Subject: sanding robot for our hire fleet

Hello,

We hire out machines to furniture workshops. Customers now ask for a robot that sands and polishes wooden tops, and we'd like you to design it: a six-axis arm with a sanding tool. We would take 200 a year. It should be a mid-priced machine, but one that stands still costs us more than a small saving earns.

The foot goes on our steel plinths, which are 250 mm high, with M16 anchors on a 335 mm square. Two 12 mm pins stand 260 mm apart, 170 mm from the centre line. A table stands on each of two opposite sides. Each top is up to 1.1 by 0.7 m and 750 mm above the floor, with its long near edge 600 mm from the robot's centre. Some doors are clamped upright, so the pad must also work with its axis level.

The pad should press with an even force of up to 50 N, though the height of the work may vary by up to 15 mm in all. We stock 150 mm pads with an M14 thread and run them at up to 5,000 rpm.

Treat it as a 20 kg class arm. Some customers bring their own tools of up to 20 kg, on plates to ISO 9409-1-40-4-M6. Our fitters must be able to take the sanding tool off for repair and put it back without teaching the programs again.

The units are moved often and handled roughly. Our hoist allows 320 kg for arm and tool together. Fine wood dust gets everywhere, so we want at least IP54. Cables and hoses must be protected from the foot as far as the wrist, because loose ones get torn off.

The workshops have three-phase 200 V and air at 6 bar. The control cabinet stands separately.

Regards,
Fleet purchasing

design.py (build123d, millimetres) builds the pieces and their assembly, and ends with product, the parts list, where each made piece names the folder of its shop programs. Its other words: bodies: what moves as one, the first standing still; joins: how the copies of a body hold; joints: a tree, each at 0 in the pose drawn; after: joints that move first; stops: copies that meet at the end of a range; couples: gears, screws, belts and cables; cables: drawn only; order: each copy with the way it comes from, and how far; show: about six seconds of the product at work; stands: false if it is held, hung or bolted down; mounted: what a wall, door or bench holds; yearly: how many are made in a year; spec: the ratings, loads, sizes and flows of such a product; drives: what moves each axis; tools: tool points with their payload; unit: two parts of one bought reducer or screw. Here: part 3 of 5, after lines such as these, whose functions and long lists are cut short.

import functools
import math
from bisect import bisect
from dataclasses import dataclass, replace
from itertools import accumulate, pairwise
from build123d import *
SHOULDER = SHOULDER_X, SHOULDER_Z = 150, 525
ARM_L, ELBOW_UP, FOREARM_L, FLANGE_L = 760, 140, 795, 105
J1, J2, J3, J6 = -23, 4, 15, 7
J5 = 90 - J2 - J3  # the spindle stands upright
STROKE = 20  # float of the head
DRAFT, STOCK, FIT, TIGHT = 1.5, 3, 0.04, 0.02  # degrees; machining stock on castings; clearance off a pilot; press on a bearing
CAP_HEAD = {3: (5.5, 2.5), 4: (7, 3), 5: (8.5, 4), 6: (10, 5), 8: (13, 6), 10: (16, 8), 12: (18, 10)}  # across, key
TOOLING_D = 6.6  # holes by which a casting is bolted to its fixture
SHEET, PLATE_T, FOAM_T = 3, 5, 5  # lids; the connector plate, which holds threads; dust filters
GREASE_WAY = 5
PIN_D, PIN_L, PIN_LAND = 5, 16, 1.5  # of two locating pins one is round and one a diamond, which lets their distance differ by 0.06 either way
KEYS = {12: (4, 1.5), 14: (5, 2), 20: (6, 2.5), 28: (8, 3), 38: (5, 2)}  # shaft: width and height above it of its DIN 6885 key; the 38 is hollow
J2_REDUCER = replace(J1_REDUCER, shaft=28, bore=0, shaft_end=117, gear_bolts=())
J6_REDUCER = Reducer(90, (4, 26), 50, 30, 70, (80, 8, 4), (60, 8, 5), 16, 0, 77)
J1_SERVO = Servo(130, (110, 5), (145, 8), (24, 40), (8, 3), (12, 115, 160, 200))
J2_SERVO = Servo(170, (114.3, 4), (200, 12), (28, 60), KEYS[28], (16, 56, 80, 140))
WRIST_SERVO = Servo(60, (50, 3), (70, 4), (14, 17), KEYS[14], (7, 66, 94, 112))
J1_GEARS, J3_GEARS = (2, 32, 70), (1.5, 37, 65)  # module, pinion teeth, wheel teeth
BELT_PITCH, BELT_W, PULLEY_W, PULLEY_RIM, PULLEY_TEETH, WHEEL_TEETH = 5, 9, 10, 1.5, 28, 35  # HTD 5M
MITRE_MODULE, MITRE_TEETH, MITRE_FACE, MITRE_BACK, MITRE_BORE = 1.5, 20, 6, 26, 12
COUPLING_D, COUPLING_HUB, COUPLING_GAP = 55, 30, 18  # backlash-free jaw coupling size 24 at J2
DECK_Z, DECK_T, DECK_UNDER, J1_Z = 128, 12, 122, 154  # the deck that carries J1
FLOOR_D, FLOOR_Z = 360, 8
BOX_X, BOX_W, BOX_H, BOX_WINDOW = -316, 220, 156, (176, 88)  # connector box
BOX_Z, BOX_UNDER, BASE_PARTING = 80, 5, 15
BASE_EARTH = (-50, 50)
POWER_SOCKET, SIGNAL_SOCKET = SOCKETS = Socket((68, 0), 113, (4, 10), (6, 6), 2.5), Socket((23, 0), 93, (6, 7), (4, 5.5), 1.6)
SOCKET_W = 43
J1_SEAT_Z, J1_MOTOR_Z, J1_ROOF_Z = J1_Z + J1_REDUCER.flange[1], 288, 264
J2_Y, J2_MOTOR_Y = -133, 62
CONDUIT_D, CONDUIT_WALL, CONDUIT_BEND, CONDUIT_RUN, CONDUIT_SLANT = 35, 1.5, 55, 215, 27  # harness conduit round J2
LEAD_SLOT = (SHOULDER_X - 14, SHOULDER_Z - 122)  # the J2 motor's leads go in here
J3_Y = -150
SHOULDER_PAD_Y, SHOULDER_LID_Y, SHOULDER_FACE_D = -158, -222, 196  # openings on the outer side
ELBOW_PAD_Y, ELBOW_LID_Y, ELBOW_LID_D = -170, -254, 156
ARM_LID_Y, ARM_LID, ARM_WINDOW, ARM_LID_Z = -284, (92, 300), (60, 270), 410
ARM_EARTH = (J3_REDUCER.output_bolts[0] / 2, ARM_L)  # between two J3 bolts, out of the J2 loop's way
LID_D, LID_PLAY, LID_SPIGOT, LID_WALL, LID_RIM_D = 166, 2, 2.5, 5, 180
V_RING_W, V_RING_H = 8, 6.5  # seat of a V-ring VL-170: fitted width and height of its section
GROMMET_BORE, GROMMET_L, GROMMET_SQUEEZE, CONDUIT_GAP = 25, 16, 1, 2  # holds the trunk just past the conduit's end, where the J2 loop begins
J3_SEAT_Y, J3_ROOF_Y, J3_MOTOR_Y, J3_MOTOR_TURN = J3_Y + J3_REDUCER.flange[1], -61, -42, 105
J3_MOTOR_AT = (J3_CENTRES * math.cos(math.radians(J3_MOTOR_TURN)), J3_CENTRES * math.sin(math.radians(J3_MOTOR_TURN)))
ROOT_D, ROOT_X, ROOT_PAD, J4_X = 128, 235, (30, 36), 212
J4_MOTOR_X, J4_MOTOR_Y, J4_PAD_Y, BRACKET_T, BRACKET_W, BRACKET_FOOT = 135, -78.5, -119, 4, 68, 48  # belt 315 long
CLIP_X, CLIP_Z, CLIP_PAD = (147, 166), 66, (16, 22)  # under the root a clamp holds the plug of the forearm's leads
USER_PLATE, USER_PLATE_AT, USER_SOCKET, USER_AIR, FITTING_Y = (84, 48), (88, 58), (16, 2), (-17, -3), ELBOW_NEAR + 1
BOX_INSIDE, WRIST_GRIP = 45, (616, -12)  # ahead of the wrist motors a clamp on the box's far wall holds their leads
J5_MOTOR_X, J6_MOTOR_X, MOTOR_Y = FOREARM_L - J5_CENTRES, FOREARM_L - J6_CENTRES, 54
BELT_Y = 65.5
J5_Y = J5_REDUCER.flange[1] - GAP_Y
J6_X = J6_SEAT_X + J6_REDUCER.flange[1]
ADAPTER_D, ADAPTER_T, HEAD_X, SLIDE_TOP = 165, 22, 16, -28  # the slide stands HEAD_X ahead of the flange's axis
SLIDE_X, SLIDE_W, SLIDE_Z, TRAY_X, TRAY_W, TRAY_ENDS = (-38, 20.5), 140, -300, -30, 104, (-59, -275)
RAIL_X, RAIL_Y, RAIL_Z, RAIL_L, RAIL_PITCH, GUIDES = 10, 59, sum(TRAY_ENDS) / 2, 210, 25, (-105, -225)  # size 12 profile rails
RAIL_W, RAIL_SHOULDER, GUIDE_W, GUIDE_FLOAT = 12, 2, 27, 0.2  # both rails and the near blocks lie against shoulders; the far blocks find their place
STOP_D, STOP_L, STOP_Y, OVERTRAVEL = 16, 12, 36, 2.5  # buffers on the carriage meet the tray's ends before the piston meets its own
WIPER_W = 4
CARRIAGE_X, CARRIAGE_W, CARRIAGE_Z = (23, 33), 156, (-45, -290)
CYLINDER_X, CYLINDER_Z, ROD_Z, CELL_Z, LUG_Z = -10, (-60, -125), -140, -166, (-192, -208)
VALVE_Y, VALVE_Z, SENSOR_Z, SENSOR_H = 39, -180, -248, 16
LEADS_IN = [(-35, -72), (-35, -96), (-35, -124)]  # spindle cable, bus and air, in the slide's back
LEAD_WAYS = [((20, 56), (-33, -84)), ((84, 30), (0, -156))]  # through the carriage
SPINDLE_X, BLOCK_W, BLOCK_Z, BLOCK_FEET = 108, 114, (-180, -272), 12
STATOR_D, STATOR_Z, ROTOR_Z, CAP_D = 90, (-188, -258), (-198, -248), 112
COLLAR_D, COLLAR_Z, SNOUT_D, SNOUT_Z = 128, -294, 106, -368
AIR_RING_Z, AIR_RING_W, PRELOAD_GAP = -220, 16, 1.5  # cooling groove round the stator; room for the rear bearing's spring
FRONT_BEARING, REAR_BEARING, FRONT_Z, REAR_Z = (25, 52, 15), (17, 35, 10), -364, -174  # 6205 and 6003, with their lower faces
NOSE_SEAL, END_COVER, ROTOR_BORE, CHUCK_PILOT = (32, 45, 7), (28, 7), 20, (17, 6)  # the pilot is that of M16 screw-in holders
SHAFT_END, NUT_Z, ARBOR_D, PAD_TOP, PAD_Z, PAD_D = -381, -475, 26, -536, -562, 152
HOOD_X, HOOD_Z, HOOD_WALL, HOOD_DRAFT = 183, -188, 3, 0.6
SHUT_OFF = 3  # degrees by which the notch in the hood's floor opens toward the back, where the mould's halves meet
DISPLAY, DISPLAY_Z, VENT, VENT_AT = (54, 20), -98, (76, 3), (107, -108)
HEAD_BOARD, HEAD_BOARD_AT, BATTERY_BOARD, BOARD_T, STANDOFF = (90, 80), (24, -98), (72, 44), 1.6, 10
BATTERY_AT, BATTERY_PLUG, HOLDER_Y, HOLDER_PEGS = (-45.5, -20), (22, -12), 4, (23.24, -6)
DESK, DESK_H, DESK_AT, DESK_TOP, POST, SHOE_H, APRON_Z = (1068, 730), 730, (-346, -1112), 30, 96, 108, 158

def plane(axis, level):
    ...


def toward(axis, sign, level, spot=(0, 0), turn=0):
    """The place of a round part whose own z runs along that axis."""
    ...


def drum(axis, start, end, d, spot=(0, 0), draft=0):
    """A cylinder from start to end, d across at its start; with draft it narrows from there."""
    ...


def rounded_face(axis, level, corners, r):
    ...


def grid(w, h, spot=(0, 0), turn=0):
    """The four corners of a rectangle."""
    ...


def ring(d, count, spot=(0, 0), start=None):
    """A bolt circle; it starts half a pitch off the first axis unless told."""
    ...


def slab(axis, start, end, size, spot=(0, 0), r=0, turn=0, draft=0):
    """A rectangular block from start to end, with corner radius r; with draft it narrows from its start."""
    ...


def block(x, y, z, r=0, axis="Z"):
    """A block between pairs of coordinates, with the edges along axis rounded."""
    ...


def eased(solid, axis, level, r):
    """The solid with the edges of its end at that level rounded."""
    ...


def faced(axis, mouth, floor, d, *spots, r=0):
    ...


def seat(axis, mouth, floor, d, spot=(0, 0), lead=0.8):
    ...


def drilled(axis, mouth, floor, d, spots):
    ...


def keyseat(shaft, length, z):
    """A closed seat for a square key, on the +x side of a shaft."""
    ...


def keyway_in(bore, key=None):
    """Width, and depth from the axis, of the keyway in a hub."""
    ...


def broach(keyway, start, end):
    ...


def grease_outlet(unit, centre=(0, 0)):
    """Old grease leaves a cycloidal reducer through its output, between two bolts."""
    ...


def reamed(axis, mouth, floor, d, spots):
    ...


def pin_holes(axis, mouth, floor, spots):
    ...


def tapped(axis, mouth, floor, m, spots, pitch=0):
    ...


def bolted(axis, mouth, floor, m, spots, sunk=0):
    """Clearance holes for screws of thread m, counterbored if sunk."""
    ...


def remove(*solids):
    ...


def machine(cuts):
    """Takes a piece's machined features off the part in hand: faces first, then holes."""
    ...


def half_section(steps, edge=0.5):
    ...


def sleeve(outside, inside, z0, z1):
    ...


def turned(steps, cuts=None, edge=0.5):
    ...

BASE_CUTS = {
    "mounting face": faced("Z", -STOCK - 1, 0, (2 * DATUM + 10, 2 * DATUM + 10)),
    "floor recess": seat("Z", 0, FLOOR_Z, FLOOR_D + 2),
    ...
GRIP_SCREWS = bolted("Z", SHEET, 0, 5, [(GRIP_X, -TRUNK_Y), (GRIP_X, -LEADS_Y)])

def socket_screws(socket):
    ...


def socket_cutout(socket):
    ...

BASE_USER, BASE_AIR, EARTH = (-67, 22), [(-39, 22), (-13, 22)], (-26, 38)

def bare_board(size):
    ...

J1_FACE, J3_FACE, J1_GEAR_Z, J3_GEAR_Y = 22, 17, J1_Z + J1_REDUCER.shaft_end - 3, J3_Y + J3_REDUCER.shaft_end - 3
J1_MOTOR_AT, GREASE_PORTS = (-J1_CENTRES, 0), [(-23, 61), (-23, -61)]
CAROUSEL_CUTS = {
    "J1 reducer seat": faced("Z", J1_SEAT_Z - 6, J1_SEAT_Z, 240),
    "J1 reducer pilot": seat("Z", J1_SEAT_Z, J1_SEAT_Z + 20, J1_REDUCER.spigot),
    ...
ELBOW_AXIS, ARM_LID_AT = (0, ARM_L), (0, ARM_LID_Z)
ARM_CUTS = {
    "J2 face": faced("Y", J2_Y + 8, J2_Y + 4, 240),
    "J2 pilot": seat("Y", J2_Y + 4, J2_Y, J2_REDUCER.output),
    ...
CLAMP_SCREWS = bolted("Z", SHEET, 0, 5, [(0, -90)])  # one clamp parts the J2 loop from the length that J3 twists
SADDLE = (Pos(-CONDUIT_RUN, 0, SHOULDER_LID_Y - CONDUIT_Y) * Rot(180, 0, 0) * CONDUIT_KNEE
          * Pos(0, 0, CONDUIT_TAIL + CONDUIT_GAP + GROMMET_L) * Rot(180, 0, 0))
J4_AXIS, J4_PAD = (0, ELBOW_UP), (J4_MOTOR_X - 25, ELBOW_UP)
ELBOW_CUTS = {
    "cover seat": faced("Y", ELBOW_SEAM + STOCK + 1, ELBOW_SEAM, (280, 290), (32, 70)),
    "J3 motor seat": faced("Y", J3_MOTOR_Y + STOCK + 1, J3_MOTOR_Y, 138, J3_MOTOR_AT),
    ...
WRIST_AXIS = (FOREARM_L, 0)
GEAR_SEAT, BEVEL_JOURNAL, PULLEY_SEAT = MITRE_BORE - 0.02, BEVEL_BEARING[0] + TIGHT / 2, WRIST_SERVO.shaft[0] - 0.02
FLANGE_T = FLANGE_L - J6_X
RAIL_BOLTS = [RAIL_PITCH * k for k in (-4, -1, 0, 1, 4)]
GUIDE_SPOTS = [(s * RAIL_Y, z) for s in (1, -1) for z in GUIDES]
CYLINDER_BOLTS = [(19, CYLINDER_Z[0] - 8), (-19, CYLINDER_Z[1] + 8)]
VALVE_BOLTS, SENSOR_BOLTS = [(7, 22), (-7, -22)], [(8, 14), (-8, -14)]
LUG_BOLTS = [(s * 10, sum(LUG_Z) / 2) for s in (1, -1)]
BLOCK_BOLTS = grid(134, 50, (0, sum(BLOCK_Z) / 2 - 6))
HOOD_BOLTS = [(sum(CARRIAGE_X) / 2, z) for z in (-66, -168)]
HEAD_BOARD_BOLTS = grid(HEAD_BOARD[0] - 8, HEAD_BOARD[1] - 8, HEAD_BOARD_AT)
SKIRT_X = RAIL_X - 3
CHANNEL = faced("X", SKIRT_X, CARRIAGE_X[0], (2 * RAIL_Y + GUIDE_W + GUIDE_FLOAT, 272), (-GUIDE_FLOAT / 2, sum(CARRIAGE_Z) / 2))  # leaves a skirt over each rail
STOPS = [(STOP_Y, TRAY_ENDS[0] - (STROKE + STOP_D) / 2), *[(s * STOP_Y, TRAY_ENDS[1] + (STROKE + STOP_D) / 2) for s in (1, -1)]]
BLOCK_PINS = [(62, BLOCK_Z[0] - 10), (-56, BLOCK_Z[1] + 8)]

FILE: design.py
CARRIAGE_CUTS = {
    "upper lead way": faced("X", CARRIAGE_X[1], CARRIAGE_X[0] - 1, *LEAD_WAYS[0], r=9),
    "lower lead way": faced("X", CARRIAGE_X[1], CARRIAGE_X[0] - 1, *LEAD_WAYS[1], r=9),
    "guide screws": bolted("X", CARRIAGE_X[1], CARRIAGE_X[0] - 1, 3, [p for spot in GUIDE_SPOTS for p in grid(20, 20, spot)], 3),
    "lug screws": bolted("X", CARRIAGE_X[1], CARRIAGE_X[0] - 1, 5, LUG_BOLTS, 5.2),
    "spindle screws": tapped("X", CARRIAGE_X[1], CARRIAGE_X[0] - 2, 6, BLOCK_BOLTS),
    **pin_holes("X", CARRIAGE_X[1], CARRIAGE_X[0] - 1, BLOCK_PINS),
    "stop screws": tapped("X", CARRIAGE_X[1], CARRIAGE_X[0] - 2, 6, STOPS),
    "board posts": tapped("X", CARRIAGE_X[1], CARRIAGE_X[0] - 1, 3, HEAD_BOARD_BOLTS),
    "near hood screws": tapped("Y", CARRIAGE_W / 2, CARRIAGE_W / 2 - 9, 4, HOOD_BOLTS),
    "far hood screws": tapped("Y", -CARRIAGE_W / 2, 9 - CARRIAGE_W / 2, 4, HOOD_BOLTS),
}


def make_carriage():
    with BuildPart() as part:
        add(block((SKIRT_X, CARRIAGE_X[1]), (-CARRIAGE_W / 2, CARRIAGE_W / 2), CARRIAGE_Z, 2, "X"))
        remove(*CHANNEL.solids())
        machine(CARRIAGE_CUTS)
    return part.part


SENSOR_X = TRAY_X + SENSOR_H / 2
LUG_CUTS = {"coupling": tapped("Z", LUG_Z[0], LUG_Z[1] - 3, 8, [(CYLINDER_X, 0)]),
            "sensor rod": tapped("Z", LUG_Z[1], LUG_Z[1] + 9, 4, [(SENSOR_X, 0)]),
            "screws": tapped("X", CARRIAGE_X[0], CARRIAGE_X[0] - 14, 5, LUG_BOLTS)}


def make_drive_lug():
    with BuildPart() as part:
        add(block((SENSOR_X - 5, CARRIAGE_X[0]), (-17, 17), LUG_Z, 2))
        machine(LUG_CUTS)
    return part.part


SPINDLE_AT, CAP_BOLTS, COLLAR_BOLTS, SNOUT_BOLTS = (SPINDLE_X, 0), 102, 117, ring(70, 4)
BLOCK_FRONT, FRONT_PORTS, SIDE_PORT = SPINDLE_X + BLOCK_W / 2, [(s * 20, AIR_RING_Z + 2) for s in (1, -1)], [(SPINDLE_X + 4, AIR_RING_Z - 2)]

BLOCK_CUTS = {
    "stator seat": seat("Z", BLOCK_Z[0], STATOR_Z[1], STATOR_D, SPINDLE_AT),
    "snout pilot": seat("Z", STATOR_Z[1], BLOCK_Z[1] - 1, STATOR_D - 6, SPINDLE_AT, 0),
    "cap screws": tapped("Z", BLOCK_Z[0], BLOCK_Z[0] - 12, 5, ring(CAP_BOLTS, 4, SPINDLE_AT)),
    "snout screws": tapped("Z", BLOCK_Z[1], BLOCK_Z[1] + 12, 5, ring(COLLAR_BOLTS, 4, SPINDLE_AT)),
    "foot screws": bolted("X", CARRIAGE_X[1] + BLOCK_FEET, CARRIAGE_X[1] - 1, 6, BLOCK_BOLTS),
    "foot pins": reamed("X", CARRIAGE_X[1], CARRIAGE_X[1] + 8, PIN_D, BLOCK_PINS),
    "front ports": tapped("X", BLOCK_FRONT, BLOCK_FRONT - 8, 10, FRONT_PORTS, 1),
    "front air ways": drilled("X", BLOCK_FRONT, SPINDLE_X + 37, 5, FRONT_PORTS),
    "side port": tapped("Y", BLOCK_W / 2, BLOCK_W / 2 - 7, 10, SIDE_PORT, 1),
    "side air way": drilled("Y", BLOCK_W / 2, STATOR_D / 2 - 2, 5, SIDE_PORT),
}


def make_spindle_block():
    back, half = CARRIAGE_X[1], BLOCK_W / 2
    with BuildPart() as part:
        with BuildSketch(plane("Z", BLOCK_Z[0])) as plan:
            side = [(back + 17, 30), (back, 47), (back, 75), (back + BLOCK_FEET, 75), (back + BLOCK_FEET, half - 6), (back + 34, half - 6), (back + 42, half),
                    (BLOCK_FRONT, half)]
            Polygon(*[(x, -y) for x, y in side], *side[::-1], align=None)
            fillet(plan.vertices().group_by(Axis.X)[-1], 12)
            fillet([v for v in plan.vertices() if abs(v.Y) in (30, half - 6)], 8.5)
        extrude(amount=BLOCK_Z[1] - BLOCK_Z[0])
        machine(BLOCK_CUTS)
    return part.part


REAR_TOP = REAR_Z + REAR_BEARING[2]
REAR_SEAT, FRONT_SEAT = REAR_BEARING[1] + TIGHT, FRONT_BEARING[1] - TIGHT  # the front pair locates the shaft; the rear ring slides as it warms
CAP_TOP, SPRING_TOP = BLOCK_Z[0] + 7, REAR_TOP + PRELOAD_GAP
COVER_TOP, NOSE_SEAL_Z = SPRING_TOP + END_COVER[1] + 1, FRONT_Z - NOSE_SEAL[2] - 1
REAR_JOURNAL, FRONT_JOURNAL = REAR_BEARING[0] + TIGHT / 2, FRONT_BEARING[0] + TIGHT / 2
REAR_CAP = [(REAR_SEAT, BLOCK_Z[0] - 4), (STATOR_D - FIT, BLOCK_Z[0] - 4), (STATOR_D - FIT, BLOCK_Z[0]), (CAP_D, BLOCK_Z[0]), (CAP_D, CAP_TOP),
            (46, CAP_TOP), (46, COVER_TOP), (END_COVER[0], COVER_TOP), (END_COVER[0], SPRING_TOP), (REAR_SEAT, SPRING_TOP)]
STATOR_LEAD, AIR_IN, HEAD_EARTH = (0, -36), (0, 36), (36, 0)
REAR_CAP_CUTS = {"screws": bolted("Z", CAP_TOP, BLOCK_Z[0] - 5, 5, ring(CAP_BOLTS, 4)),
                 "gland": tapped("Z", CAP_TOP, BLOCK_Z[0] - 7, 12, [STATOR_LEAD], 1.5),
                 "air inlet and earth stud": tapped("Z", CAP_TOP, BLOCK_Z[0] - 6, 5, [AIR_IN, HEAD_EARTH])}
FRONT_TOP = FRONT_Z + 2 * FRONT_BEARING[2]
SNOUT = [(FRONT_SEAT, SNOUT_Z), (SNOUT_D, SNOUT_Z, 4), (SNOUT_D, COLLAR_Z), (COLLAR_D, COLLAR_Z), (COLLAR_D, BLOCK_Z[1]), (STATOR_D - 6 - FIT, BLOCK_Z[1]),
         (STATOR_D - 6 - FIT, BLOCK_Z[1] + 6), (76, BLOCK_Z[1] + 6), (76, FRONT_TOP + 8), (46, FRONT_TOP + 8), (46, FRONT_TOP), (FRONT_SEAT, FRONT_TOP)]
SNOUT_CUTS = {"screws": bolted("Z", COLLAR_Z, BLOCK_Z[1] + 1, 5, ring(COLLAR_BOLTS, 4)), "cap screws": tapped("Z", SNOUT_Z, SNOUT_Z + 10, 4, SNOUT_BOLTS)}
FRONT_CAP = [(33, SNOUT_Z - 6), (84, SNOUT_Z - 6, -1.5), (84, SNOUT_Z), (FRONT_SEAT - FIT, SNOUT_Z), (FRONT_SEAT - FIT, FRONT_Z),
             (NOSE_SEAL[1], FRONT_Z), (NOSE_SEAL[1], NOSE_SEAL_Z), (33, NOSE_SEAL_Z)]
FRONT_CAP_CUTS = {"screws": bolted("Z", SNOUT_Z - 6, SNOUT_Z + 1, 4, SNOUT_BOLTS)}
LOCK_NUT_T, SHAFT_THREAD, CHUCK_THREAD = 7, (25, 1.5, FRONT_TOP + 12, FRONT_TOP - 1), 16
ROTOR_SEAT, ROTOR_THREAD, ROTOR_NUT_T = ROTOR_BORE - 0.02, (ROTOR_BORE, 1, REAR_Z, ROTOR_Z[0] - 2), 6  # key and nut let the rotor off for new bearings
SPINDLE_SHAFT = [(0, SHAFT_END), (NOSE_SEAL[0], SHAFT_END), (NOSE_SEAL[0], FRONT_Z), (FRONT_JOURNAL, FRONT_Z), (FRONT_JOURNAL, SHAFT_THREAD[3] - 1),
                 (SHAFT_THREAD[0], SHAFT_THREAD[3]), (SHAFT_THREAD[0], SHAFT_THREAD[2] - 1), (22.96, SHAFT_THREAD[2]), (22.96, ROTOR_Z[1], -0.2),
                 (ROTOR_SEAT, ROTOR_Z[1]), (ROTOR_SEAT, REAR_Z), (REAR_JOURNAL, REAR_Z), (REAR_JOURNAL, REAR_TOP), (0, REAR_TOP)]
SPINDLE_SHAFT_CUTS = {"chuck pilot": seat("Z", SHAFT_END, SHAFT_END + CHUCK_PILOT[1], CHUCK_PILOT[0], lead=0),
                      "chuck": tapped("Z", SHAFT_END, SHAFT_END + 28, CHUCK_THREAD, [(0, 0)]),
                      "rotor keyseat": keyseat(ROTOR_BORE, 32, sum(ROTOR_Z) / 2)}
SHAFT_FLATS = {name: faced("X", s * 17, s * 15, (24, 7), (0, SHAFT_END + 2.5)) for name, s in (("flat", 1), ("other flat", -1))}  # for a 30 spanner
ARBOR_THREAD = (14, 2, PAD_TOP - 17, PAD_TOP - 3)  # M14 for the pad
ARBOR = [(0, ARBOR_THREAD[2]), (14, ARBOR_THREAD[2], -1.3), (14, PAD_TOP - 3, 0), (11, PAD_TOP - 3), (11, PAD_TOP), (ARBOR_D, PAD_TOP), (ARBOR_D, NUT_Z - 3, -2),
         (12, NUT_Z - 3), (12, NUT_Z + 30), (0, NUT_Z + 30)]
ARBOR_CUTS = {"flat": faced("X", 14, 11, (40, 14), (0, PAD_TOP + 16)), "other flat": faced("X", -14, -11, (40, 14), (0, PAD_TOP + 16))}


def make_rear_cap():
    return turned(REAR_CAP, REAR_CAP_CUTS)


def make_spindle_snout():
    return turned(SNOUT, SNOUT_CUTS)


def make_front_cap():
    return turned(FRONT_CAP, FRONT_CAP_CUTS)


def make_spindle_shaft():
    return turned(SPINDLE_SHAFT, SPINDLE_SHAFT_CUTS | SHAFT_FLATS)


def make_pad_arbor():
    return turned(ARBOR, ARBOR_CUTS)


HOOD_BACK, HOOD_HALF, HOOD_TOP = CARRIAGE_X[0] - 1, CARRIAGE_W / 2 + HOOD_WALL + 0.15, CARRIAGE_Z[0] + HOOD_WALL + 0.3
HOOD_SCREWS = [replace(bolted("Y", s * (HOOD_HALF + 1), s * (HOOD_HALF - 4), 4, HOOD_BOLTS), head=(8.5, 1.3)) for s in (1, -1)]


def hood_form(inset):
    """The hood's outside, or with inset its inside; it narrows toward the front by the mould's draft."""
    lean, half = math.tan(math.radians(HOOD_DRAFT)), HOOD_HALF - inset
    back, front = lean * HOOD_BACK, lean * (HOOD_X - HOOD_BACK)
    with BuildPart() as part:
        with BuildSketch(plane("Z", HOOD_Z - 1)) as plan:
            Polygon((0, -half - back), (HOOD_X - inset, front - half), (HOOD_X - inset, half - front), (0, half + back), align=None)
            fillet(plan.vertices().group_by(Axis.X)[-1], 10 - inset)
        extrude(amount=HOOD_TOP - HOOD_Z + 2)
        with BuildSketch(plane("Y", 0)):
            Polygon((0, HOOD_Z + inset - back), (HOOD_X, HOOD_Z + inset + front), (HOOD_X, HOOD_TOP - inset - front), (0, HOOD_TOP - inset + back), align=None)
        extrude(amount=HOOD_HALF + 1, both=True, mode=Mode.INTERSECT)
        fillet(part.faces().sort_by(Axis.Z)[-1].edges().sort_by(Axis.X)[1:], 4.5 - inset)
        if inset:
            fillet(part.faces().sort_by(Axis.Z)[0].edges().sort_by(Axis.X)[1:], HOOD_WALL / 2)  # between floor and walls
    return part.part


def hood_notch():
    """The opening in the floor, which fits round the spindle block and steps out round its feet and the carriage."""
    lean, front, step = math.tan(math.radians(SHUT_OFF)), BLOCK_FRONT + 1, CARRIAGE_X[1] + BLOCK_FEET + 9
    narrow, wide = BLOCK_W / 2 + 1, CARRIAGE_W / 2 - 0.9
    side = [(front, narrow), (step, narrow + lean * (front - step)), (step, wide), (0, wide + lean * step)]
    with BuildPart() as part:
        with BuildSketch(plane("Z", HOOD_Z + 2 * HOOD_WALL)):
            Polygon(*side, *[(x, -y) for x, y in side[::-1]], align=None)
        extrude(amount=-20)
    return part.part


def hood_window():
    return slab("X", HOOD_X - 5, HOOD_X + 1, DISPLAY, (0, DISPLAY_Z), 2)


def make_hood():
    with BuildPart() as part:
        add(hood_form(0))
        add([slab("Y", s * (HOOD_HALF - 2), s * (HOOD_HALF + 2), (VENT[0] + 6, 3.4), (VENT_AT[0], VENT_AT[1] + 4), 1.4) for s in (1, -1)])  # a louvre over each vent
        remove(hood_form(HOOD_WALL), hood_notch(), hood_window(), *[slab("Y", s * 70, s * 90, VENT, VENT_AT, 1.4) for s in (1, -1)])
        split(bisect_by=plane("X", HOOD_BACK))
        remove(*[hole for screws in HOOD_SCREWS for hole in screws.solids()])
    return part.part


def hood_inside(x):
    """Half the hood's inner width."""
    return HOOD_HALF - HOOD_WALL - math.tan(math.radians(HOOD_DRAFT)) * (x - HOOD_BACK)


def make_floor_filter():
    """Filter foam on the spindle block shuts the hood's floor against dust."""
    side = [(x, hood_inside(x) + 0.3) for x in (CARRIAGE_X[1], HOOD_X - HOOD_WALL + 0.3)]
    with BuildPart() as part:
        with BuildSketch() as plan:
            Polygon(*[(x, -y) for x, y in side], *side[::-1], align=None)
            fillet(plan.vertices().group_by(Axis.X)[-1], 7)
            with Locations(SPINDLE_AT):
                Circle(CAP_D / 2 - 1.5, mode=Mode.SUBTRACT)  # it hugs the rear cap
        extrude(amount=FOAM_T)
    return part.part


def make_vent_filter():
    with BuildPart() as part:
        with BuildSketch():
            RectangleRounded(VENT[0] + 14, VENT[1] + 14, 3)
        extrude(amount=FOAM_T)
    return part.part


def make_head_board():
    return bare_board(HEAD_BOARD)


# ---------------------------------------------------------------- Bought parts, to their catalogue sizes
@functools.cache
def cap_screw(m, length):
    across, key = CAP_HEAD[m]
    with BuildPart() as part:
        revolve(half_section([(0, -length), (m, -length), (m, 0), (across, 0, 0), (across, m, -m / 10), (0, m)]), Axis.Z)
        with BuildSketch(Plane.XY.offset(m)):
            RegularPolygon(key / 2, 6, major_radius=False)
        extrude(amount=-0.55 * m, mode=Mode.SUBTRACT)
    return part.part


@functools.cache
def button_screw(m, length):
    across, high = 1.9 * m, 0.55 * m
    with BuildPart() as part:
        revolve(half_section([(0, -length), (m, -length), (m, 0), (across, 0, 0), (across, 0.15 * high), (0.86 * across, 0.5 * high),
                              (0.62 * across, 0.83 * high), (0.4 * across, high), (0, high)]), Axis.Z)
        with BuildSketch(Plane.XY.offset(high)):
            RegularPolygon(0.3 * m, 6, major_radius=False)
        extrude(amount=-0.6 * high, mode=Mode.SUBTRACT)
    return part.part


@functools.cache
def set_screw(m, length):
    with BuildPart() as part:
        revolve(half_section([(0, -length), (m, -length), (m, 0, 0), (0, 0)]), Axis.Z)
        with BuildSketch():
            RegularPolygon(m / 4, 6, major_radius=False)
        extrude(amount=-m / 2, mode=Mode.SUBTRACT)
    return part.part


@functools.cache
def dowel(d, length):
    return turned([(0, 0), (d, 0), (d, length), (0, length)])


def diamond_pin(d, length, collar=None):
    """Its lower half is round and pressed in; its upper half bears on two lands only, at +y and -y."""
    shank, head, middle, flank = d + TIGHT, d - FIT, length / 2, math.tan(math.radians(30))
    tip = (math.sqrt(head ** 2 - PIN_LAND ** 2) + PIN_LAND / flank) / 2
    with BuildPart() as part:
        revolve(half_section([(0, 0), (shank, 0), (shank, middle, 0), (head, middle), (head, length), (0, length)]), Axis.Z)
        with BuildSketch(Plane.XY.offset(middle)):
            Rectangle(2 * d, 2 * d)
            Polygon((tip * flank, 0), (0, tip), (-tip * flank, 0), (0, -tip), align=None, mode=Mode.SUBTRACT)
        extrude(amount=middle, mode=Mode.SUBTRACT)
        if collar:
            add(drum("Z", middle - collar[1], middle, collar[0]))
    return part.part


@functools.cache
def bearing_ring(size, outer):
    """The balls are drawn as a ridge in the outer ring, which runs in the inner ring's groove."""
    (bore, outside, width), play = size, 0.04 if outer else 0
    fit, race = outside if outer else bore, bore + 0.32 * (outside - bore) + (0.6 if outer else 0)
    balls, low, high = bore + 0.28 * (outside - bore) + 2 * play, 0.35 * width + play, 0.65 * width - play
    return turned([(fit, 0), (race, 0), (race, low, 0), (balls, low, 0), (balls, high, 0), (race, high, 0), (race, width), (fit, width)], edge=0.3)


def lip_seal(bore, housing, width):
    outside = housing + 0.3
    return turned([(bore + 1.5, 0), (outside, 0), (outside, width), (outside - 3, width), (outside - 3, 2), (bore + 4, 2), (bore + 4, width - 1),
                   (bore + 1.5, width - 1), (bore - 0.4, width - 3), (bore + 1.5, width - 5)], edge=0.3)


def o_ring(unit):
    return Solid.make_torus((unit.spigot - 1) / 2, 1)


@functools.cache
def fitting(thread, shank, flats, d, length, bore=0):
    """A threaded fitting with a hexagon: gland, plug, socket, nipple or spacer. It bears on z = 0."""
    with BuildPart() as part:
        revolve(half_section([(bore, -shank), (thread, -shank), (thread, 0), (d, 0, 0), (d, length, min(d / 5, 3)), (bore, length)]), Axis.Z)
        with BuildSketch():
            RegularPolygon(flats / 2, 6, major_radius=False)
            Circle(d / 2 - 0.5, mode=Mode.SUBTRACT)
        extrude(amount=min(5, length / 2))
    return part.part


def nut(thread, flats, high=5):
    with BuildPart() as part:
        with BuildSketch():
            RegularPolygon(flats / 2, 6, major_radius=False)
            Circle(thread / 2, mode=Mode.SUBTRACT)
        extrude(amount=high)
    return part.part


def ring_lug():
    with BuildPart() as part:
        add([drum("Z", 0.8, 1.8, 10), block((0, 9), (-2, 2), (0.8, 1.8)), drum("X", 8, 16, 4.4, (0, 2.6))])
        remove(drum("Z", 0, 2, 5.3))
    return part.part


def spacer():
    with BuildPart() as part:
        with BuildSketch():
            RegularPolygon(2.75, 6, major_radius=False)
        extrude(amount=STANDOFF)
        add(drum("Z", 0, -5, 3))
        remove(drum("Z", STANDOFF, STANDOFF - 7, 3))
    return part.part


def eye_bolt():
    with BuildPart() as part:
        revolve(half_section([(0, -20), (12, -20), (12, 0), (30, 0), (30, 5), (16, 11), (0, 11)]), Axis.Z)
        add(Pos(0, 0, 26) * Rot(90, 0, 0) * Solid.make_torus(21, 6))
    return part.part


def blind_plug(d=TOOLING_D, head=13):
    return turned([(0, -7), (d + 0.3, -7), (d + 0.3, 0), (head, 0, 0), (head, 1.5), (0, 1.5)])


def grommet():
    """At its free size; it is slit along one side to go round the trunk, and the slit is left off."""
    return turned(sleeve(CONDUIT_D + 2 * GROMMET_SQUEEZE, GROMMET_BORE, 0, GROMMET_L))


def v_ring():
    """As it sits on the shoulder lid, stretched from a free bore of 153; its lip is drawn 0.3 into the arm's face."""
    bore, outside = LID_D - 0.4, LID_D + 2 * V_RING_H
    return turned([(bore, 2), (bore + 4, 2), (outside, -0.3), (outside + 1, 0.7), (bore + 6, 3.2), (outside, 4), (outside, V_RING_W), (bore, V_RING_W)], edge=0)


def buffer():
    return turned([(0, -13), (8, -13), (8, 0), (36, 0), (36, 52, 9), (0, 52)])


CLAMP_REACH, CLAMP_W = 58, 14


def cable_clamp(bore):
    """Closed on its bundle; its hinge and catch are left off."""
    with BuildPart() as part:
        add([drum("Z", 0, -CLAMP_REACH, 12), drum("Y", -CLAMP_W / 2, CLAMP_W / 2, bore + 8, (0, -CLAMP_REACH))])
        remove(drum("Y", -8, 8, bore, (0, -CLAMP_REACH)), drum("Z", 0, -13, 5))
    return part.part


PLUG_D = 38


def harness_coupling():
    """Plug and socket, mated; the leads are drawn straight through them."""
    return turned([(22, -24), (32, -24, 3), (32, -7), (PLUG_D, -7), (PLUG_D, 7), (32, 7), (32, 24, 3), (22, 24)])


def preload_spring():
    """A bowed washer, drawn 0.15 into the bearing and into the cap."""
    r, thick = REAR_BEARING[1] / 2 - 0.3, 0.6
    with BuildPart() as part:
        with BuildSketch(Plane.XZ):
            with BuildLine():
                ThreePointArc((-r - 0.1, thick / 2 - 0.15), (0, PRELOAD_GAP + 0.15 - thick / 2), (r + 0.1, thick / 2 - 0.15))
            trace(line_width=thick)
        extrude(amount=r + 1, both=True)
        revolve(half_section(sleeve(2 * r, END_COVER[0], -1, 3), 0), Axis.Z, mode=Mode.INTERSECT)
    return part.part


def end_cover():
    d, high = END_COVER[0] + 0.3, END_COVER[1]
    return turned([(0, 0), (d, 0), (d, -high), (d - 4, -high), (d - 4, -2), (0, -2)])


def lock_nut(bore, outside, high):
    return turned([(bore, 0), (outside - 6, 0, 0), (outside, 2), (outside, high), (bore, high)])


def parallel_key(cut):
    return slab("X", cut.floor, cut.mouth, (cut.d[0] - 0.02, cut.d[1] - 0.1), cut.spots[0], cut.edge)


def main_socket(socket):
    """A bulkhead housing with its crimp insert; the locking levers are left off."""
    wide, long = socket_cutout(socket)
    with BuildPart() as part:
        add([slab("Z", 0, 4, (SOCKET_W, socket.length), r=4), slab("Z", 4, 26, (SOCKET_W - 2, socket.length - 22), r=5), slab("Z", 0, -14, (wide - 1, long - 2), r=3)])
        remove(slab("Z", 27, 12, (wide, long + 2), r=3), *socket_screws(socket).solids())
        add(slab("Z", 12, 24, (4, 4), (wide / 4, long / 2)))  # key
        with BuildSketch(Plane.XY.offset(12)):
            with GridLocations(*socket.pitch, *socket.poles):
                Circle(socket.pin / 2)
        extrude(amount=10)
    return part.part


HUB_SCREW = bolted("Y", COUPLING_D / 2, 0, 6, [(-20, -COUPLING_HUB / 2)], COUPLING_D / 2 - 7)
HUB_TAP = tapped("Y", -1, -21, 6, HUB_SCREW.spots)


def coupling_jaws(count, start, end):
    jaw = Solid.revolve(rounded_face("Y", 0, [(17, start), (COUPLING_D, start), (COUPLING_D, end), (17, end)], 0), 25, Axis.Z)
    return [jaw.rotate(Axis.Z, 10 + k * 360 / count) for k in range(count)]


def coupling_hub():
    """A slit clamping hub with a keyway; its four jaws stand on z = 0."""
    bore = J2_SERVO.shaft[0]
    with BuildPart() as part:
        add([drum("Z", -COUPLING_HUB, 0, COUPLING_D + 2), *coupling_jaws(4, 0, COUPLING_GAP)])
        revolve(half_section(sleeve(COUPLING_D, bore, -COUPLING_HUB, COUPLING_GAP - 2), 1), Axis.Z, mode=Mode.INTERSECT)
        broach(keyway_in(bore), -COUPLING_HUB, -1)
        remove(block((-COUPLING_D, 0), (-1, 1), (-COUPLING_HUB, 0)))
        machine({"screw": HUB_SCREW, "thread": HUB_TAP})
    return part.part


def coupling_spider():
    with BuildPart() as part:
        revolve(half_section(sleeve(COUPLING_D - 1, 27, 0, COUPLING_GAP), 1), Axis.Z)
        remove(*coupling_jaws(8, -1, COUPLING_GAP + 1))
    return part.part


def unit_depth(unit):
    """How far the output member reaches into the case."""
    return unit.length - 6 if unit.spigot > unit.output else unit.flange[1] - 4


def race_end(unit):
    """Where the output bearing ends, from the output face."""
    return unit.flange[0] + 8 if unit.cup else unit.flange[1] - 7


def case_bolts(unit):
    m = unit.case_bolts[2]
    if unit.cup:
        return tapped("Z", unit.flange[1], unit.flange[1] - 2.4 * m, m, ring(*unit.case_bolts[:2]))
    return bolted("Z", unit.flange[0], unit.flange[1] + 1, m, ring(*unit.case_bolts[:2]), m + (1 if m > 4 else 0.5))


def output_taps(unit):
    d, count, m = unit.output_bolts
    return tapped("Z", 0, 2 * m, m, ring(d, count, start=0 if unit is J6_REDUCER else None))


def gear_taps(unit):
    d, count, m = unit.gear_bolts
    return tapped("Z", unit.shaft_end, unit.shaft_end - 2.6 * m, m, ring(d, count))


def reducer_case(unit):
    (front, back), deep, bore, pilot = unit.flange, unit_depth(unit), unit.output + 0.2, unit.spigot - (2 * FIT if unit.spigot > 120 else FIT)
    groove = [(pilot, back + 6, 0), (unit.spigot - 3, back + 6), (unit.spigot - 3, back + 8.8), (pilot, back + 8.8, 0)] if unit.spigot > unit.output else []
    end = race_end(unit) + 0.1
    room = [(unit.cup + 0.2, deep + 0.1), (unit.cup + 0.2, end + 2), (bore, end + 2)] if unit.cup else [(bore, deep + 0.1)]
    race = [(bore, end, 0), (bore + 3, end), (bore + 3, end - 6.2), (bore, end - 6.2, 0)]
    return turned([(bore, front), (unit.d, front), (unit.d, back), (pilot, back), *groove, (pilot, unit.length), (unit.shaft + 0.2, unit.length),
                   (unit.shaft + 0.2, deep + 0.1), *room, *race], {"bolts": case_bolts(unit)})


def cam_size(unit):
    """The eccentric or wave generator: diameter, from, to."""
    return unit.output_bolts[0] - unit.output_bolts[2] - 4, round(0.6 * unit_depth(unit)), round(0.9 * unit_depth(unit))


def reducer_output(unit):
    end, deep, d, bore, (cam, low, high) = race_end(unit), unit_depth(unit), unit.output - FIT, unit.shaft + 0.2, cam_size(unit)
    middle = [(bore, 0)] if unit.bore else [(bore, 4), (0, 4), (0, 0)]
    back = [(d, end + 2), (unit.cup, end + 2), (unit.cup, deep)] if unit.cup else [(d, deep)]
    way = {"grease way": drilled("Z", 0, deep, GREASE_WAY, grease_outlet(unit))} if unit.spigot > unit.output else {}
    return turned([(d, 0), (d, end - 6), (d + 3, end - 6, 0), (d + 3, end, 0), (d, end), *back, (bore, deep), (bore, high + 0.1, 0),
                   (cam + 0.2, high + 0.1), (cam + 0.2, low - 0.1), (bore, low - 0.1, 0), *middle], {"bolts": output_taps(unit), **way})


def reducer_input(unit):
    """At J6 a shoulder sets the mitre gear's mounting distance and takes its thrust."""
    d, end, (cam, low, high) = unit.shaft - 0.02, unit.shaft_end, cam_size(unit)
    tip = MITRE_BORE if unit is J6_REDUCER else unit.shaft
    shoulder = [(d, J6_X - MITRE_BACK, -0.2), (GEAR_SEAT, J6_X - MITRE_BACK)] if unit is J6_REDUCER else []
    with BuildPart() as part:
        revolve(half_section([(unit.bore, 5), (d, 5), (d, low), (cam, low), (cam, high), (d, high), *shoulder, (tip - 0.02, end), (unit.bore, end)]), Axis.Z)
        if unit.gear_bolts:
            machine({"bolts": gear_taps(unit)})
        else:
            add(shaft_key(tip, KEYS[tip], end - (29 if unit is J2_REDUCER else 13), end - 1))
    return part.part


def shaft_key(shaft, key, start, end):
    (width, high), r = key, shaft / 2
    return slab("X", r - 2, r + high, (width - 0.02, end - start), (0, (start + end) / 2), width / 2 - 0.1)


def motor_bolts(servo):
    return bolted("Z", -servo.lengths[0], 1, servo.bolts[1], ring(servo.bolts[0], 4))


def servo_section(servo, start, end):
    if servo is J2_SERVO:
        return drum("Z", start, end, servo.square - 4)
    flutes = [drum("Z", start, end, CAP_HEAD[servo.bolts[1]][0] + 7, spot) for spot in ring(servo.bolts[0] + 3, 4)]
    return slab("Z", start, end, (servo.square, servo.square), r=servo.square / 6).cut(*flutes)


def servo_plugs(servo):
    """Where the power lead and the encoder lead leave the motor, and which way."""
    side, (_, stator, brake, _) = servo.square / 2, servo.lengths
    if servo is WRIST_SERVO:
        return [((side + 5, 8, -45), (0, 1, 0)), ((side + 5, 8, -80), (0, 1, 0))]
    if servo is J2_SERVO:
        return [((SHOULDER_Z - LEAD_SLOT[1], 0, -24), (0, 0, 1)), ((SHOULDER_Z - LEAD_SLOT[1], -30, -30), (0, 0, 1))]
    return [((side + 10, 13, 28 - stator), (0, 0, 1)), ((side + 10, -13, 4 - brake), (0, 0, 1))]


def plug_block(servo, which, reach):
    (x, y, z), _ = servo_plugs(servo)[which]
    if servo is WRIST_SERVO:
        return block((reach, x + 4), (-y, y), (z + 7, z - 7), 2, "X")
    half = 13 if servo is J2_SERVO and not which else 9
    return block((reach, x + half), (y - half, y + half), (z, z - 2 * half), half / 2, "X")


def servo_stator(servo):
    (flange, stator, _, _), shaft = servo.lengths, servo.shaft[0]
    with BuildPart() as part:
        add(slab("Z", 0, -flange, (servo.square, servo.square), r=servo.square / 10))
        add(servo_section(servo, -flange, -stator))
        revolve(half_section([(0, 0), (servo.spigot[0] - FIT, 0, 0), (servo.spigot[0] - FIT, servo.spigot[1]), (0, servo.spigot[1])]), Axis.Z)
        add(plug_block(servo, 0, servo.square / 2 - 6))
        if servo is J2_SERVO:
            add(plug_block(servo, 1, servo.square / 2 - 14))
        remove(drum("Z", 10, -flange, shaft + 6.2), drum("Z", -flange, -stator, servo.square / 2 + 1), *motor_bolts(servo).solids())
    return part.part


def servo_brake(servo):
    _, stator, brake, _ = servo.lengths
    with BuildPart() as part:
        shell = drum("Z", -stator, -brake, servo.square - 4)
        add(eased(shell, "Z", -brake, 8) if servo is J2_SERVO else servo_section(servo, -stator, -brake))
        remove(drum("Z", -stator, -brake, servo.shaft[0] + 0.2), drum("Z", -stator - 7.8, -stator - 12.2, 0.6 * servo.square + 1))
    return part.part


def code_disc(servo):
    """The diameter of the encoder's disc; at J2 it has to fit a cover that stands off the axis."""
    return 60 if servo is J2_SERVO else servo.square / 2


def servo_encoder(servo):
    _, _, brake, end = servo.lengths
    with BuildPart() as part:
        if servo is J2_SERVO:
            add(eased(slab("Z", -brake, -end, (104, 112), (-14, 0), 8), "Z", -end, 4))
        else:
            add(eased(drum("Z", -brake, -end, servo.square - 10), "Z", -end, 3))
            add(plug_block(servo, 1, servo.square / 2))
            y = 0 if servo is WRIST_SERVO else -13
            add(block((servo.square / 2 - 10, servo.square / 2 + 6), (y - 6, y + 6), (-brake, -brake - 12)))
            if servo is WRIST_SERVO:
                add(block((servo.square / 2, servo.square / 2 + 6), (-6, 6), (-brake - 1, -80)))
        remove(drum("Z", -brake, 4 - end, 1.1 * code_disc(servo)))
    return part.part


def shaft_tap(servo):
    m = 6 if servo is J1_SERVO else 5
    return tapped("Z", servo.shaft[1], servo.shaft[1] - 15, m, [(0, 0)])


def servo_rotor(servo):
    (flange, stator, brake, _), (shaft, length), square = servo.lengths, servo.shaft, servo.square
    d, collar = shaft - 0.02, servo.spigot[1] + 2
    with BuildPart() as part:
        revolve(half_section([(0, length), (d, length), (d, collar), (shaft + 6, collar), (shaft + 6, -flange - 1), (square / 2, -flange - 1), (square / 2, 1 - stator),
                              (d, 1 - stator), (d, -stator - 8), (0.6 * square, -stator - 8), (0.6 * square, -stator - 12), (d, -stator - 12),
                              (d, -brake - 5), (code_disc(servo), -brake - 5), (code_disc(servo), -brake - 7), (0, -brake - 7)]), Axis.Z)
        add(shaft_key(shaft, servo.key, collar + 1, length - 1))
        machine({"end": shaft_tap(servo)})
    return part.part


MITRE_TAP = tapped("X", 12, 4, 4, [(0, MITRE_BACK - 4.5)])


def mitre_gear():
    """A straight mitre gear with its apex at the origin and a tooth toward +x."""
    cone, lean = MITRE_MODULE * MITRE_TEETH / math.sqrt(2), math.sqrt(0.5)
    toe = (cone - MITRE_FACE) / cone

    def on_cone(up, aside=0.0, scale=1.0):
        return Vector((cone + up) * lean, aside, (cone - up) * lean) * scale

    def half_thick(up):
        base, pressure = cone * math.cos(math.radians(20)), math.radians(20)
        roll = math.acos(min(base / (cone + up), 1))
        return (cone + up) * ((math.pi * MITRE_MODULE / 2 - 0.16) / (2 * cone) + math.tan(pressure) - pressure - math.tan(roll) + roll)

    heights = [h * MITRE_MODULE for h in (-1.5, -0.8, -0.3, 0.2, 0.6, 0.95)]
    outline = [(h, half_thick(h)) for h in heights] + [(h, -half_thick(h)) for h in heights[::-1]]
    tooth = Solid.make_loft([Wire.make_polygon([on_cone(*p, s) for p in outline]) for s in (1, toe)], ruled=True)
    heel, tip, bore = on_cone(-1.3 * MITRE_MODULE), on_cone(-1.3 * MITRE_MODULE, 0, toe), MITRE_BORE
    with BuildPart() as part:
        revolve(half_section([(bore, tip.Z + 0.5), (2 * tip.X - 1, tip.Z + 0.5), (2 * tip.X, tip.Z), (2 * heel.X, heel.Z), (22, heel.Z + heel.X - 11),
                              (22, MITRE_BACK - 1), (15.5, MITRE_BACK - 1), (15.5, MITRE_BACK), (bore, MITRE_BACK)], 0), Axis.Z)
        add([tooth.rotate(Axis.Z, k * 360 / MITRE_TEETH) for k in range(MITRE_TEETH)])
        broach(keyway_in(bore), 0, MITRE_BACK)
        machine({"set screw": MITRE_TAP})
    return part.part


RAIL_SCREWS = replace(bolted("X", RAIL_X + 8, RAIL_X - 1, 3, [(0, z) for z in RAIL_BOLTS]), head=(6, 4.5))
GUIDE_TAPS = tapped("X", CARRIAGE_X[0], CARRIAGE_X[0] - 3.5, 3, grid(20, 20))


def rail():
    with BuildPart() as part:
        add(block((RAIL_X, RAIL_X + 8), (-RAIL_W / 2, RAIL_W / 2), (-RAIL_L / 2, RAIL_L / 2)))
        remove(*[drum("Z", -RAIL_L, RAIL_L, 2.4, (RAIL_X + 5.5, y)) for y in (6, -6)], *RAIL_SCREWS.solids())
    return part.part


def guide_block():
    with BuildPart() as part:
        add(block((RAIL_X + 3, CARRIAGE_X[0]), (-GUIDE_W / 2, GUIDE_W / 2), (-22.7, 22.7)))
        remove(block((RAIL_X, RAIL_X + 8.05), (-6.05, 6.05), (-30, 30)))
        add([drum("Z", -22.7, 22.7, 2.3, (RAIL_X + 5.5, y)) for y in (6, -6)])
        machine({"screws": GUIDE_TAPS})
    return part.part


def dust_wiper():
    """Soft strip along both skirts and round both ends of the carriage's channel; it brushes the slide body without pressing."""
    with BuildPart() as part:
        add(slab("X", SKIRT_X, CARRIAGE_X[0], (CHANNEL.d[0], CARRIAGE_Z[0] - CARRIAGE_Z[1]), CHANNEL.spots[0]))
        remove(block(SLIDE_X, (-SLIDE_W / 2, SLIDE_W / 2), (SLIDE_TOP, SLIDE_Z)))
        remove(block((SKIRT_X + WIPER_W, CARRIAGE_X[1]), (-CARRIAGE_W, CARRIAGE_W), (CARRIAGE_Z[0] - WIPER_W, CARRIAGE_Z[1] + WIPER_W)))
    return part.part


PISTON_Z, PISTON_T, PISTON_D = sum(CYLINDER_Z) / 2, 12, 25
CYLINDER_SCREWS = replace(bolted("X", CYLINDER_X + 20, TRAY_X - 1, 5, CYLINDER_BOLTS), head=(9.5, 2))
CYLINDER_PORTS = [(CYLINDER_X + 8, s * 25, PISTON_Z + s * 14) for s in (1, -1)]


def cylinder_barrel():
    with BuildPart() as part:
        add(block((TRAY_X, CYLINDER_X + 20), (-25, 25), CYLINDER_Z, 4))
        reach = (PISTON_T + STROKE) / 2 + OVERTRAVEL
        remove(drum("Z", PISTON_Z + reach, PISTON_Z - reach, PISTON_D + 0.1, (CYLINDER_X, 0)), drum("Z", PISTON_Z, CYLINDER_Z[1] - 1, 10.1, (CYLINDER_X, 0)))
        remove(*CYLINDER_SCREWS.solids())
    return part.part


def piston():
    top, under = PISTON_Z + PISTON_T / 2, PISTON_Z - PISTON_T / 2
    return turned([(0, top), (PISTON_D, top), (PISTON_D, under), (10, under), (10, ROD_Z), (8, ROD_Z), (8, ROD_Z - 10), (0, ROD_Z - 10)])


def stud_link(d, length, stud):
    """A round link with an M8 socket on top and an M8 stud below: the load cell and the floating coupling."""
    return turned([(8, 0), (d, 0), (d, -length), (8, -length), (8, -length - stud), (0, -length - stud), (0, -13), (8, -13)])


VALVE_H = 34
VALVE_SCREWS = bolted("X", TRAY_X + VALVE_H, TRAY_X - 1, 4, VALVE_BOLTS)
SENSOR_SCREWS = bolted("X", TRAY_X + SENSOR_H, TRAY_X - 1, 3, SENSOR_BOLTS)


def screwed_block(high, size, screws):
    with BuildPart() as part:
        add(slab("X", TRAY_X, TRAY_X + high, size, r=2))
        remove(*screws.solids())
    return part.part


def stroke_sensor():
    with BuildPart() as part:
        add(screwed_block(SENSOR_H, (24, 48), SENSOR_SCREWS))
        remove(drum("Z", 24, -20, 4.1, (SENSOR_X, 0)))
    return part.part


def spindle_stator():
    """Cooling air runs down four flutes into a groove round its sleeve."""
    (top, under), d, high, low = STATOR_Z, STATOR_D - FIT, AIR_RING_Z + AIR_RING_W / 2, AIR_RING_Z - AIR_RING_W / 2
    with BuildPart() as part:
        revolve(half_section([(56, top), (82, top, 3), (82, top - 10), (d, top - 10), (d, high), (84, high), (84, low), (d, low), (d, under), (52, under),
                              (52, top - 10), (56, top - 10)]), Axis.Z)
        remove(*[drum("Z", top - 9, high - 1, 7, spot) for spot in ring(STATOR_D + 1.4, 4, start=45)])
    return part.part

def spindle_rotor():
    with BuildPart() as part:
        revolve(half_section(sleeve(51, ROTOR_BORE, *ROTOR_Z[::-1])), Axis.Z)
        broach(keyway_in(ROTOR_BORE), *ROTOR_Z[::-1])
    return part.part


CHUCK_STUD = (SHAFT_END + CHUCK_PILOT[1] - 0.5, SHAFT_END + 24)


def collet_chuck():
    pilot, (start, end) = CHUCK_PILOT[0] - 0.01, CHUCK_STUD
    return turned([(0, end), (CHUCK_THREAD, end), (CHUCK_THREAD, start), (pilot, start), (pilot, SHAFT_END), (30, SHAFT_END), (30, NUT_Z + 19),
                   (25, NUT_Z + 19), (25, NUT_Z + 5), (20, NUT_Z + 5), (13, NUT_Z + 30), (13, NUT_Z + 34), (0, NUT_Z + 34)],
                  {s: faced("X", s * 16, s * 13.5, (30, 12), (0, NUT_Z + 30)) for s in (1, -1)})


def collet():
    """Slit from both ends in turn, so that the nut closes it on the shank."""
    with BuildPart() as part:
        revolve(half_section([(11.96, NUT_Z), (15, NUT_Z), (15, NUT_Z + 2), (20, NUT_Z + 2), (20, NUT_Z + 5), (13.56, NUT_Z + 28), (11.96, NUT_Z + 28)], 0), Axis.Z)
        remove(*[slab("Z", NUT_Z + (4 if k % 2 else -1), NUT_Z + (29 if k % 2 else 24), (24, 0.5), turn=45 * k) for k in range(4)])
    return part.part


def collet_nut():
    return turned([(15.2, NUT_Z), (34, NUT_Z, -2), (34, NUT_Z + 18), (25, NUT_Z + 18), (25, NUT_Z + 2), (15.2, NUT_Z + 2)],
                  {s: faced("X", s * 18, s * 15, (30, 12), (0, NUT_Z + 5)) for s in (1, -1)})


def pad_hub():
    return turned([(14, PAD_TOP), (32, PAD_TOP), (38, PAD_TOP - 5), (100, PAD_TOP - 7), (102, PAD_TOP - 10), (34, PAD_TOP - 10), (34, PAD_TOP - 21), (0, PAD_TOP - 21),
                   (0, PAD_TOP - 18.5), (14, PAD_TOP - 18.5)])


def pad_foam():
    return turned([(34, PAD_TOP - 10), (102, PAD_TOP - 10), (102, PAD_TOP - 8), (130, PAD_TOP - 9), (PAD_D, PAD_Z + 4), (PAD_D, PAD_Z + 1), (0, PAD_Z + 1),
                   (0, PAD_TOP - 21), (34, PAD_TOP - 21)], edge=0)


def display():
    with BuildPart() as part:
        add([slab("X", HOOD_X - 14, HOOD_X, (DISPLAY[0] - 0.3, DISPLAY[1] - 0.3), r=2), slab("X", HOOD_X, HOOD_X + 1, (DISPLAY[0] + 4, DISPLAY[1] + 4), r=3)])
    return part.part


POSTS = grid(DESK[0] - POST - 34, DESK[1] - POST - 34)


def desk():
    with BuildPart() as part:
        top = slab("Z", DESK_H - DESK_TOP, DESK_H, DESK, r=30)
        add(top.fillet(8, top.edges().group_by(Axis.Z)[0] + top.edges().group_by(Axis.Z)[-1]))
        add(slab("Z", APRON_Z, DESK_H - DESK_TOP, (DESK[0] - 56, DESK[1] - 56), r=20))
        remove(slab("Z", APRON_Z - 1, DESK_H - DESK_TOP, (DESK[0] - 92, DESK[1] - 92)))
        add([slab("Z", SHOE_H, DESK_H - DESK_TOP, (POST, POST), spot, 16) for spot in POSTS])
    return part.part


def desk_foot():
    with BuildPart() as part:
        add([slab("Z", 0, 12, (POST + 10, POST + 10), r=8), slab("Z", 12, SHOE_H, (POST - 6, POST - 6), r=12)])
        remove(slab("Z", -1, SHOE_H - 3, (POST - 12, POST - 12), r=9))
    return part.part


# ---------------------------------------------------------------- Where the links and units stand
def links(foundation):
    base = Pos(0, 0, foundation) * Rot(0, 0, -90)
    carousel = base * Rot(0, 0, J1)
    arm = carousel * Pos(SHOULDER_X, 0, SHOULDER_Z) * Rot(0, J2, 0)
    elbow = arm * Pos(0, 0, ARM_L) * Rot(0, J3, 0)
    forearm = elbow * Pos(0, 0, ELBOW_UP)
    wrist = forearm * Pos(FOREARM_L, 0, 0) * Rot(0, J5, 0)
    tool = wrist * Pos(FLANGE_L, 0, 0) * Rot(0, -90, 0) * Rot(0, 0, J6)
    return base, carousel, arm, elbow, forearm, wrist, tool, tool * Pos(HEAD_X, 0, -ADAPTER_T - SLIDE_TOP)


# The foot is bolted to the cell's foundation, at the height at which the pad lies on the desk
FOUNDATION = DESK_H - PAD_Z - links(0)[-1].position.Z
BASE, CAROUSEL, ARM, ELBOW, FOREARM, WRIST, TOOL, HEAD = links(FOUNDATION)
WORLD, J1_HALF, J3_HALF = Pos(0, 0, 0), 180 / J1_GEARS[1], 180 / J3_GEARS[1]
PLATE = BASE * toward("X", -1, BOX_X, (0, BOX_Z))
FLOOR = BASE * toward("Z", -1, FLOOR_Z)
J1_UNIT, J1_MOTOR = CAROUSEL * Pos(0, 0, J1_Z), CAROUSEL * toward("Z", -1, J1_MOTOR_Z, J1_MOTOR_AT)
J1_ROTOR, J1_GEAR, J1_TUBE_AT = J1_MOTOR * Rot(0, 0, -J1_HALF), CAROUSEL * Pos(0, 0, J1_GEAR_Z), BASE * Pos(0, 0, DECK_UNDER)
J2_UNIT, J2_MOTOR = CAROUSEL * toward("Y", 1, J2_Y, SHOULDER), CAROUSEL * toward("Y", -1, J2_MOTOR_Y, SHOULDER, -90)
J2_ROTOR = J2_MOTOR * Rot(0, 0, 90)
J2_HUBS = [J2_UNIT * Pos(0, 0, J2_REDUCER.shaft_end), J2_ROTOR * Pos(0, 0, J2_SERVO.shaft[1])]
SHOULDER_LID, ELBOW_LID = CAROUSEL * toward("Y", -1, SHOULDER_LID_Y, SHOULDER, 90 - CONDUIT_SLANT), ARM * toward("Y", -1, ELBOW_LID_Y, ELBOW_AXIS)
CONDUIT_CLAMP = SHOULDER_LID * SADDLE
ARM_COVER, J3_TUBE_AT = ARM * toward("Y", -1, ARM_LID_Y, ARM_LID_AT), ARM * toward("Y", 1, ELBOW_PAD_Y, ELBOW_AXIS)
J3_UNIT, J3_MOTOR = ELBOW * toward("Y", 1, J3_Y), ELBOW * toward("Y", -1, J3_MOTOR_Y, J3_MOTOR_AT, J3_MOTOR_TURN - 90)
J3_ROTOR, J3_GEAR = J3_MOTOR * Rot(0, 0, -90 - J3_HALF), ELBOW * toward("Y", 1, J3_GEAR_Y, turn=-J3_MOTOR_TURN)
J4_UNIT, BRACKET = FOREARM * toward("X", -1, J4_X), FOREARM * toward("X", 1, J4_MOTOR_X, (J4_MOTOR_Y, 0))
J4_MOTOR, J4_BELT_X = BRACKET * Rot(0, 0, -90), J4_MOTOR_X + BELT_Y - MOTOR_Y
J5_UNIT, J6_UNIT = FOREARM * toward("Y", -1, J5_Y, WRIST_AXIS), WRIST * toward("X", -1, J6_X)
J5_PLATE, J6_PLATE = FOREARM * toward("Y", -1, -MOTOR_Y, (J5_MOTOR_X, 0)), FOREARM * toward("Y", 1, MOTOR_Y, (J6_MOTOR_X, 0))
J5_MOTOR, J6_MOTOR = J5_PLATE * Rot(0, 0, 180), J6_PLATE * Rot(0, 0, 180)
J4_SHIM = ELBOW * toward("Y", 1, J4_PAD_Y, J4_PAD)
WRIST_MOTORS, FAR_COVER = (J4_MOTOR, J5_MOTOR, J6_MOTOR), FOREARM * Rot(180, 0, 0)
BEVEL, J6_GEAR = WRIST * toward("Y", 1, 0), WRIST * toward("X", 1, 0, turn=180 / MITRE_TEETH)
TOOL_FLANGE, SPINDLE = TOOL * Pos(0, 0, FLANGE_T) * Rot(180, 0, 0), HEAD * Pos(SPINDLE_X, 0, 0)
HEAD_BOARD_PLACE = HEAD * toward("X", 1, CARRIAGE_X[1] + STANDOFF, HEAD_BOARD_AT)
USER_PLACE = ELBOW * toward("Y", 1, FITTING_Y, USER_PLATE_AT)
USER_SOCKETS = [PLATE * Pos(*BASE_USER, PLATE_T), USER_PLACE * Pos(*USER_SOCKET, SHEET)]
BULKHEADS = [*[PLATE * Pos(*spot, PLATE_T) for spot in BASE_AIR], USER_PLACE * Pos(*USER_AIR, SHEET)]
SOCKET_NUTS = [PLATE * toward("Z", -1, 0, BASE_USER), USER_PLACE * toward("Z", -1, 0, USER_SOCKET)]
BULKHEAD_NUTS = [*[PLATE * toward("Z", -1, 0, spot) for spot in BASE_AIR], USER_PLACE * toward("Z", -1, 0, USER_AIR)]
TRUNK_CLAMP, LEAD_CLAMP = (FLOOR * Pos(*spot) * Rot(0, 0, 90) for spot in GRIP_SCREWS.spots)
HARNESS_CLAMPS = [*[ARM_COVER * Pos(*spot) for spot in CLAMP_SCREWS.spots], TRUNK_CLAMP]
WRIST_CLAMP = FOREARM * toward("Y", -1, -BOX_INSIDE, WRIST_GRIP)
RISER_X = CLIP_X[0] - CLAMP_REACH  # the forearm's leads climb here; unplugged, they let the J4 belt off
HARNESS_COUPLING, COUPLING_CLAMP = ELBOW * Pos(RISER_X, 0, CLIP_Z), ELBOW * toward("X", 1, CLIP_X[0], (0, CLIP_Z))
EARTH_PLACE, HEAD_EARTH_PLACE = PLATE * toward("Z", -1, 0, EARTH), SPINDLE * toward("Z", 1, CAP_TOP, HEAD_EARTH, -90)
BASE_EARTH_PLACE, ARM_EARTH_PLACE = BASE * toward("Z", -1, DECK_UNDER, BASE_EARTH, 45), ARM * toward("Y", -1, ELBOW_PAD_Y, ARM_EARTH)
EARTH_PLACES = [EARTH_PLACE, HEAD_EARTH_PLACE, BASE_EARTH_PLACE, ARM_EARTH_PLACE]
SOCKET_PLACES = [PLATE * Pos(*socket.spot, PLATE_T) for socket in SOCKETS]
ROOT_BEARING_AT = FOREARM * toward("X", -1, ROOT_X)
STOP_PLACES = [HEAD * toward("X", -1, CARRIAGE_X[0], spot) for spot in STOPS]
VENT_PLACES = [HEAD * Pos(VENT_AT[0], s * hood_inside(VENT_AT[0]), VENT_AT[1]) * Rot(0, 0, -s * HOOD_DRAFT) * toward("Y", -s, 0) for s in (1, -1)]
GREASE_OUTLETS = [(BASE, BASE_CUTS["grease outlet"]), (ARM, ARM_CUTS["J2 grease outlet"]), (ARM, ARM_CUTS["J3 grease outlet"])]
BATTERY_COVER = PLATE * Pos(*BATTERY_AT, PLATE_T)
BATTERY_PLACE = BATTERY_COVER * toward("Z", -1, -STANDOFF)
GREASE_CASES = [(CAROUSEL, CAROUSEL_CUTS["J1 grease ports"]), (CAROUSEL, CAROUSEL_CUTS["J2 grease ports"]), (ELBOW, ELBOW_CUTS["grease ports"])]
HEAD_PLUG_PLACES = [HEAD * toward("X", -1, SLIDE_X[0], spot) for spot in LEADS_IN]
HEAD_PLUG_L, J2_WASHER, J3_WASHER = 34, (24, 13, 0, 2.5), (20, 10.5, 0, 2)  # washers keep the bolts' heads out of the aluminium
PULLEY_OUT = BELT_Y - MOTOR_Y + PULLEY_W / 2
PULLEYS = [*[motor * toward("Z", -1, PULLEY_OUT) for motor in WRIST_MOTORS],
           BEVEL * Pos(0, 0, BELT_Y - PULLEY_W / 2)]
J4_WHEEL, J5_WHEEL = FOREARM * toward("X", 1, J4_BELT_X - PULLEY_W / 2), J5_UNIT * Pos(0, 0, BELT_Y + J5_Y - PULLEY_W / 2)
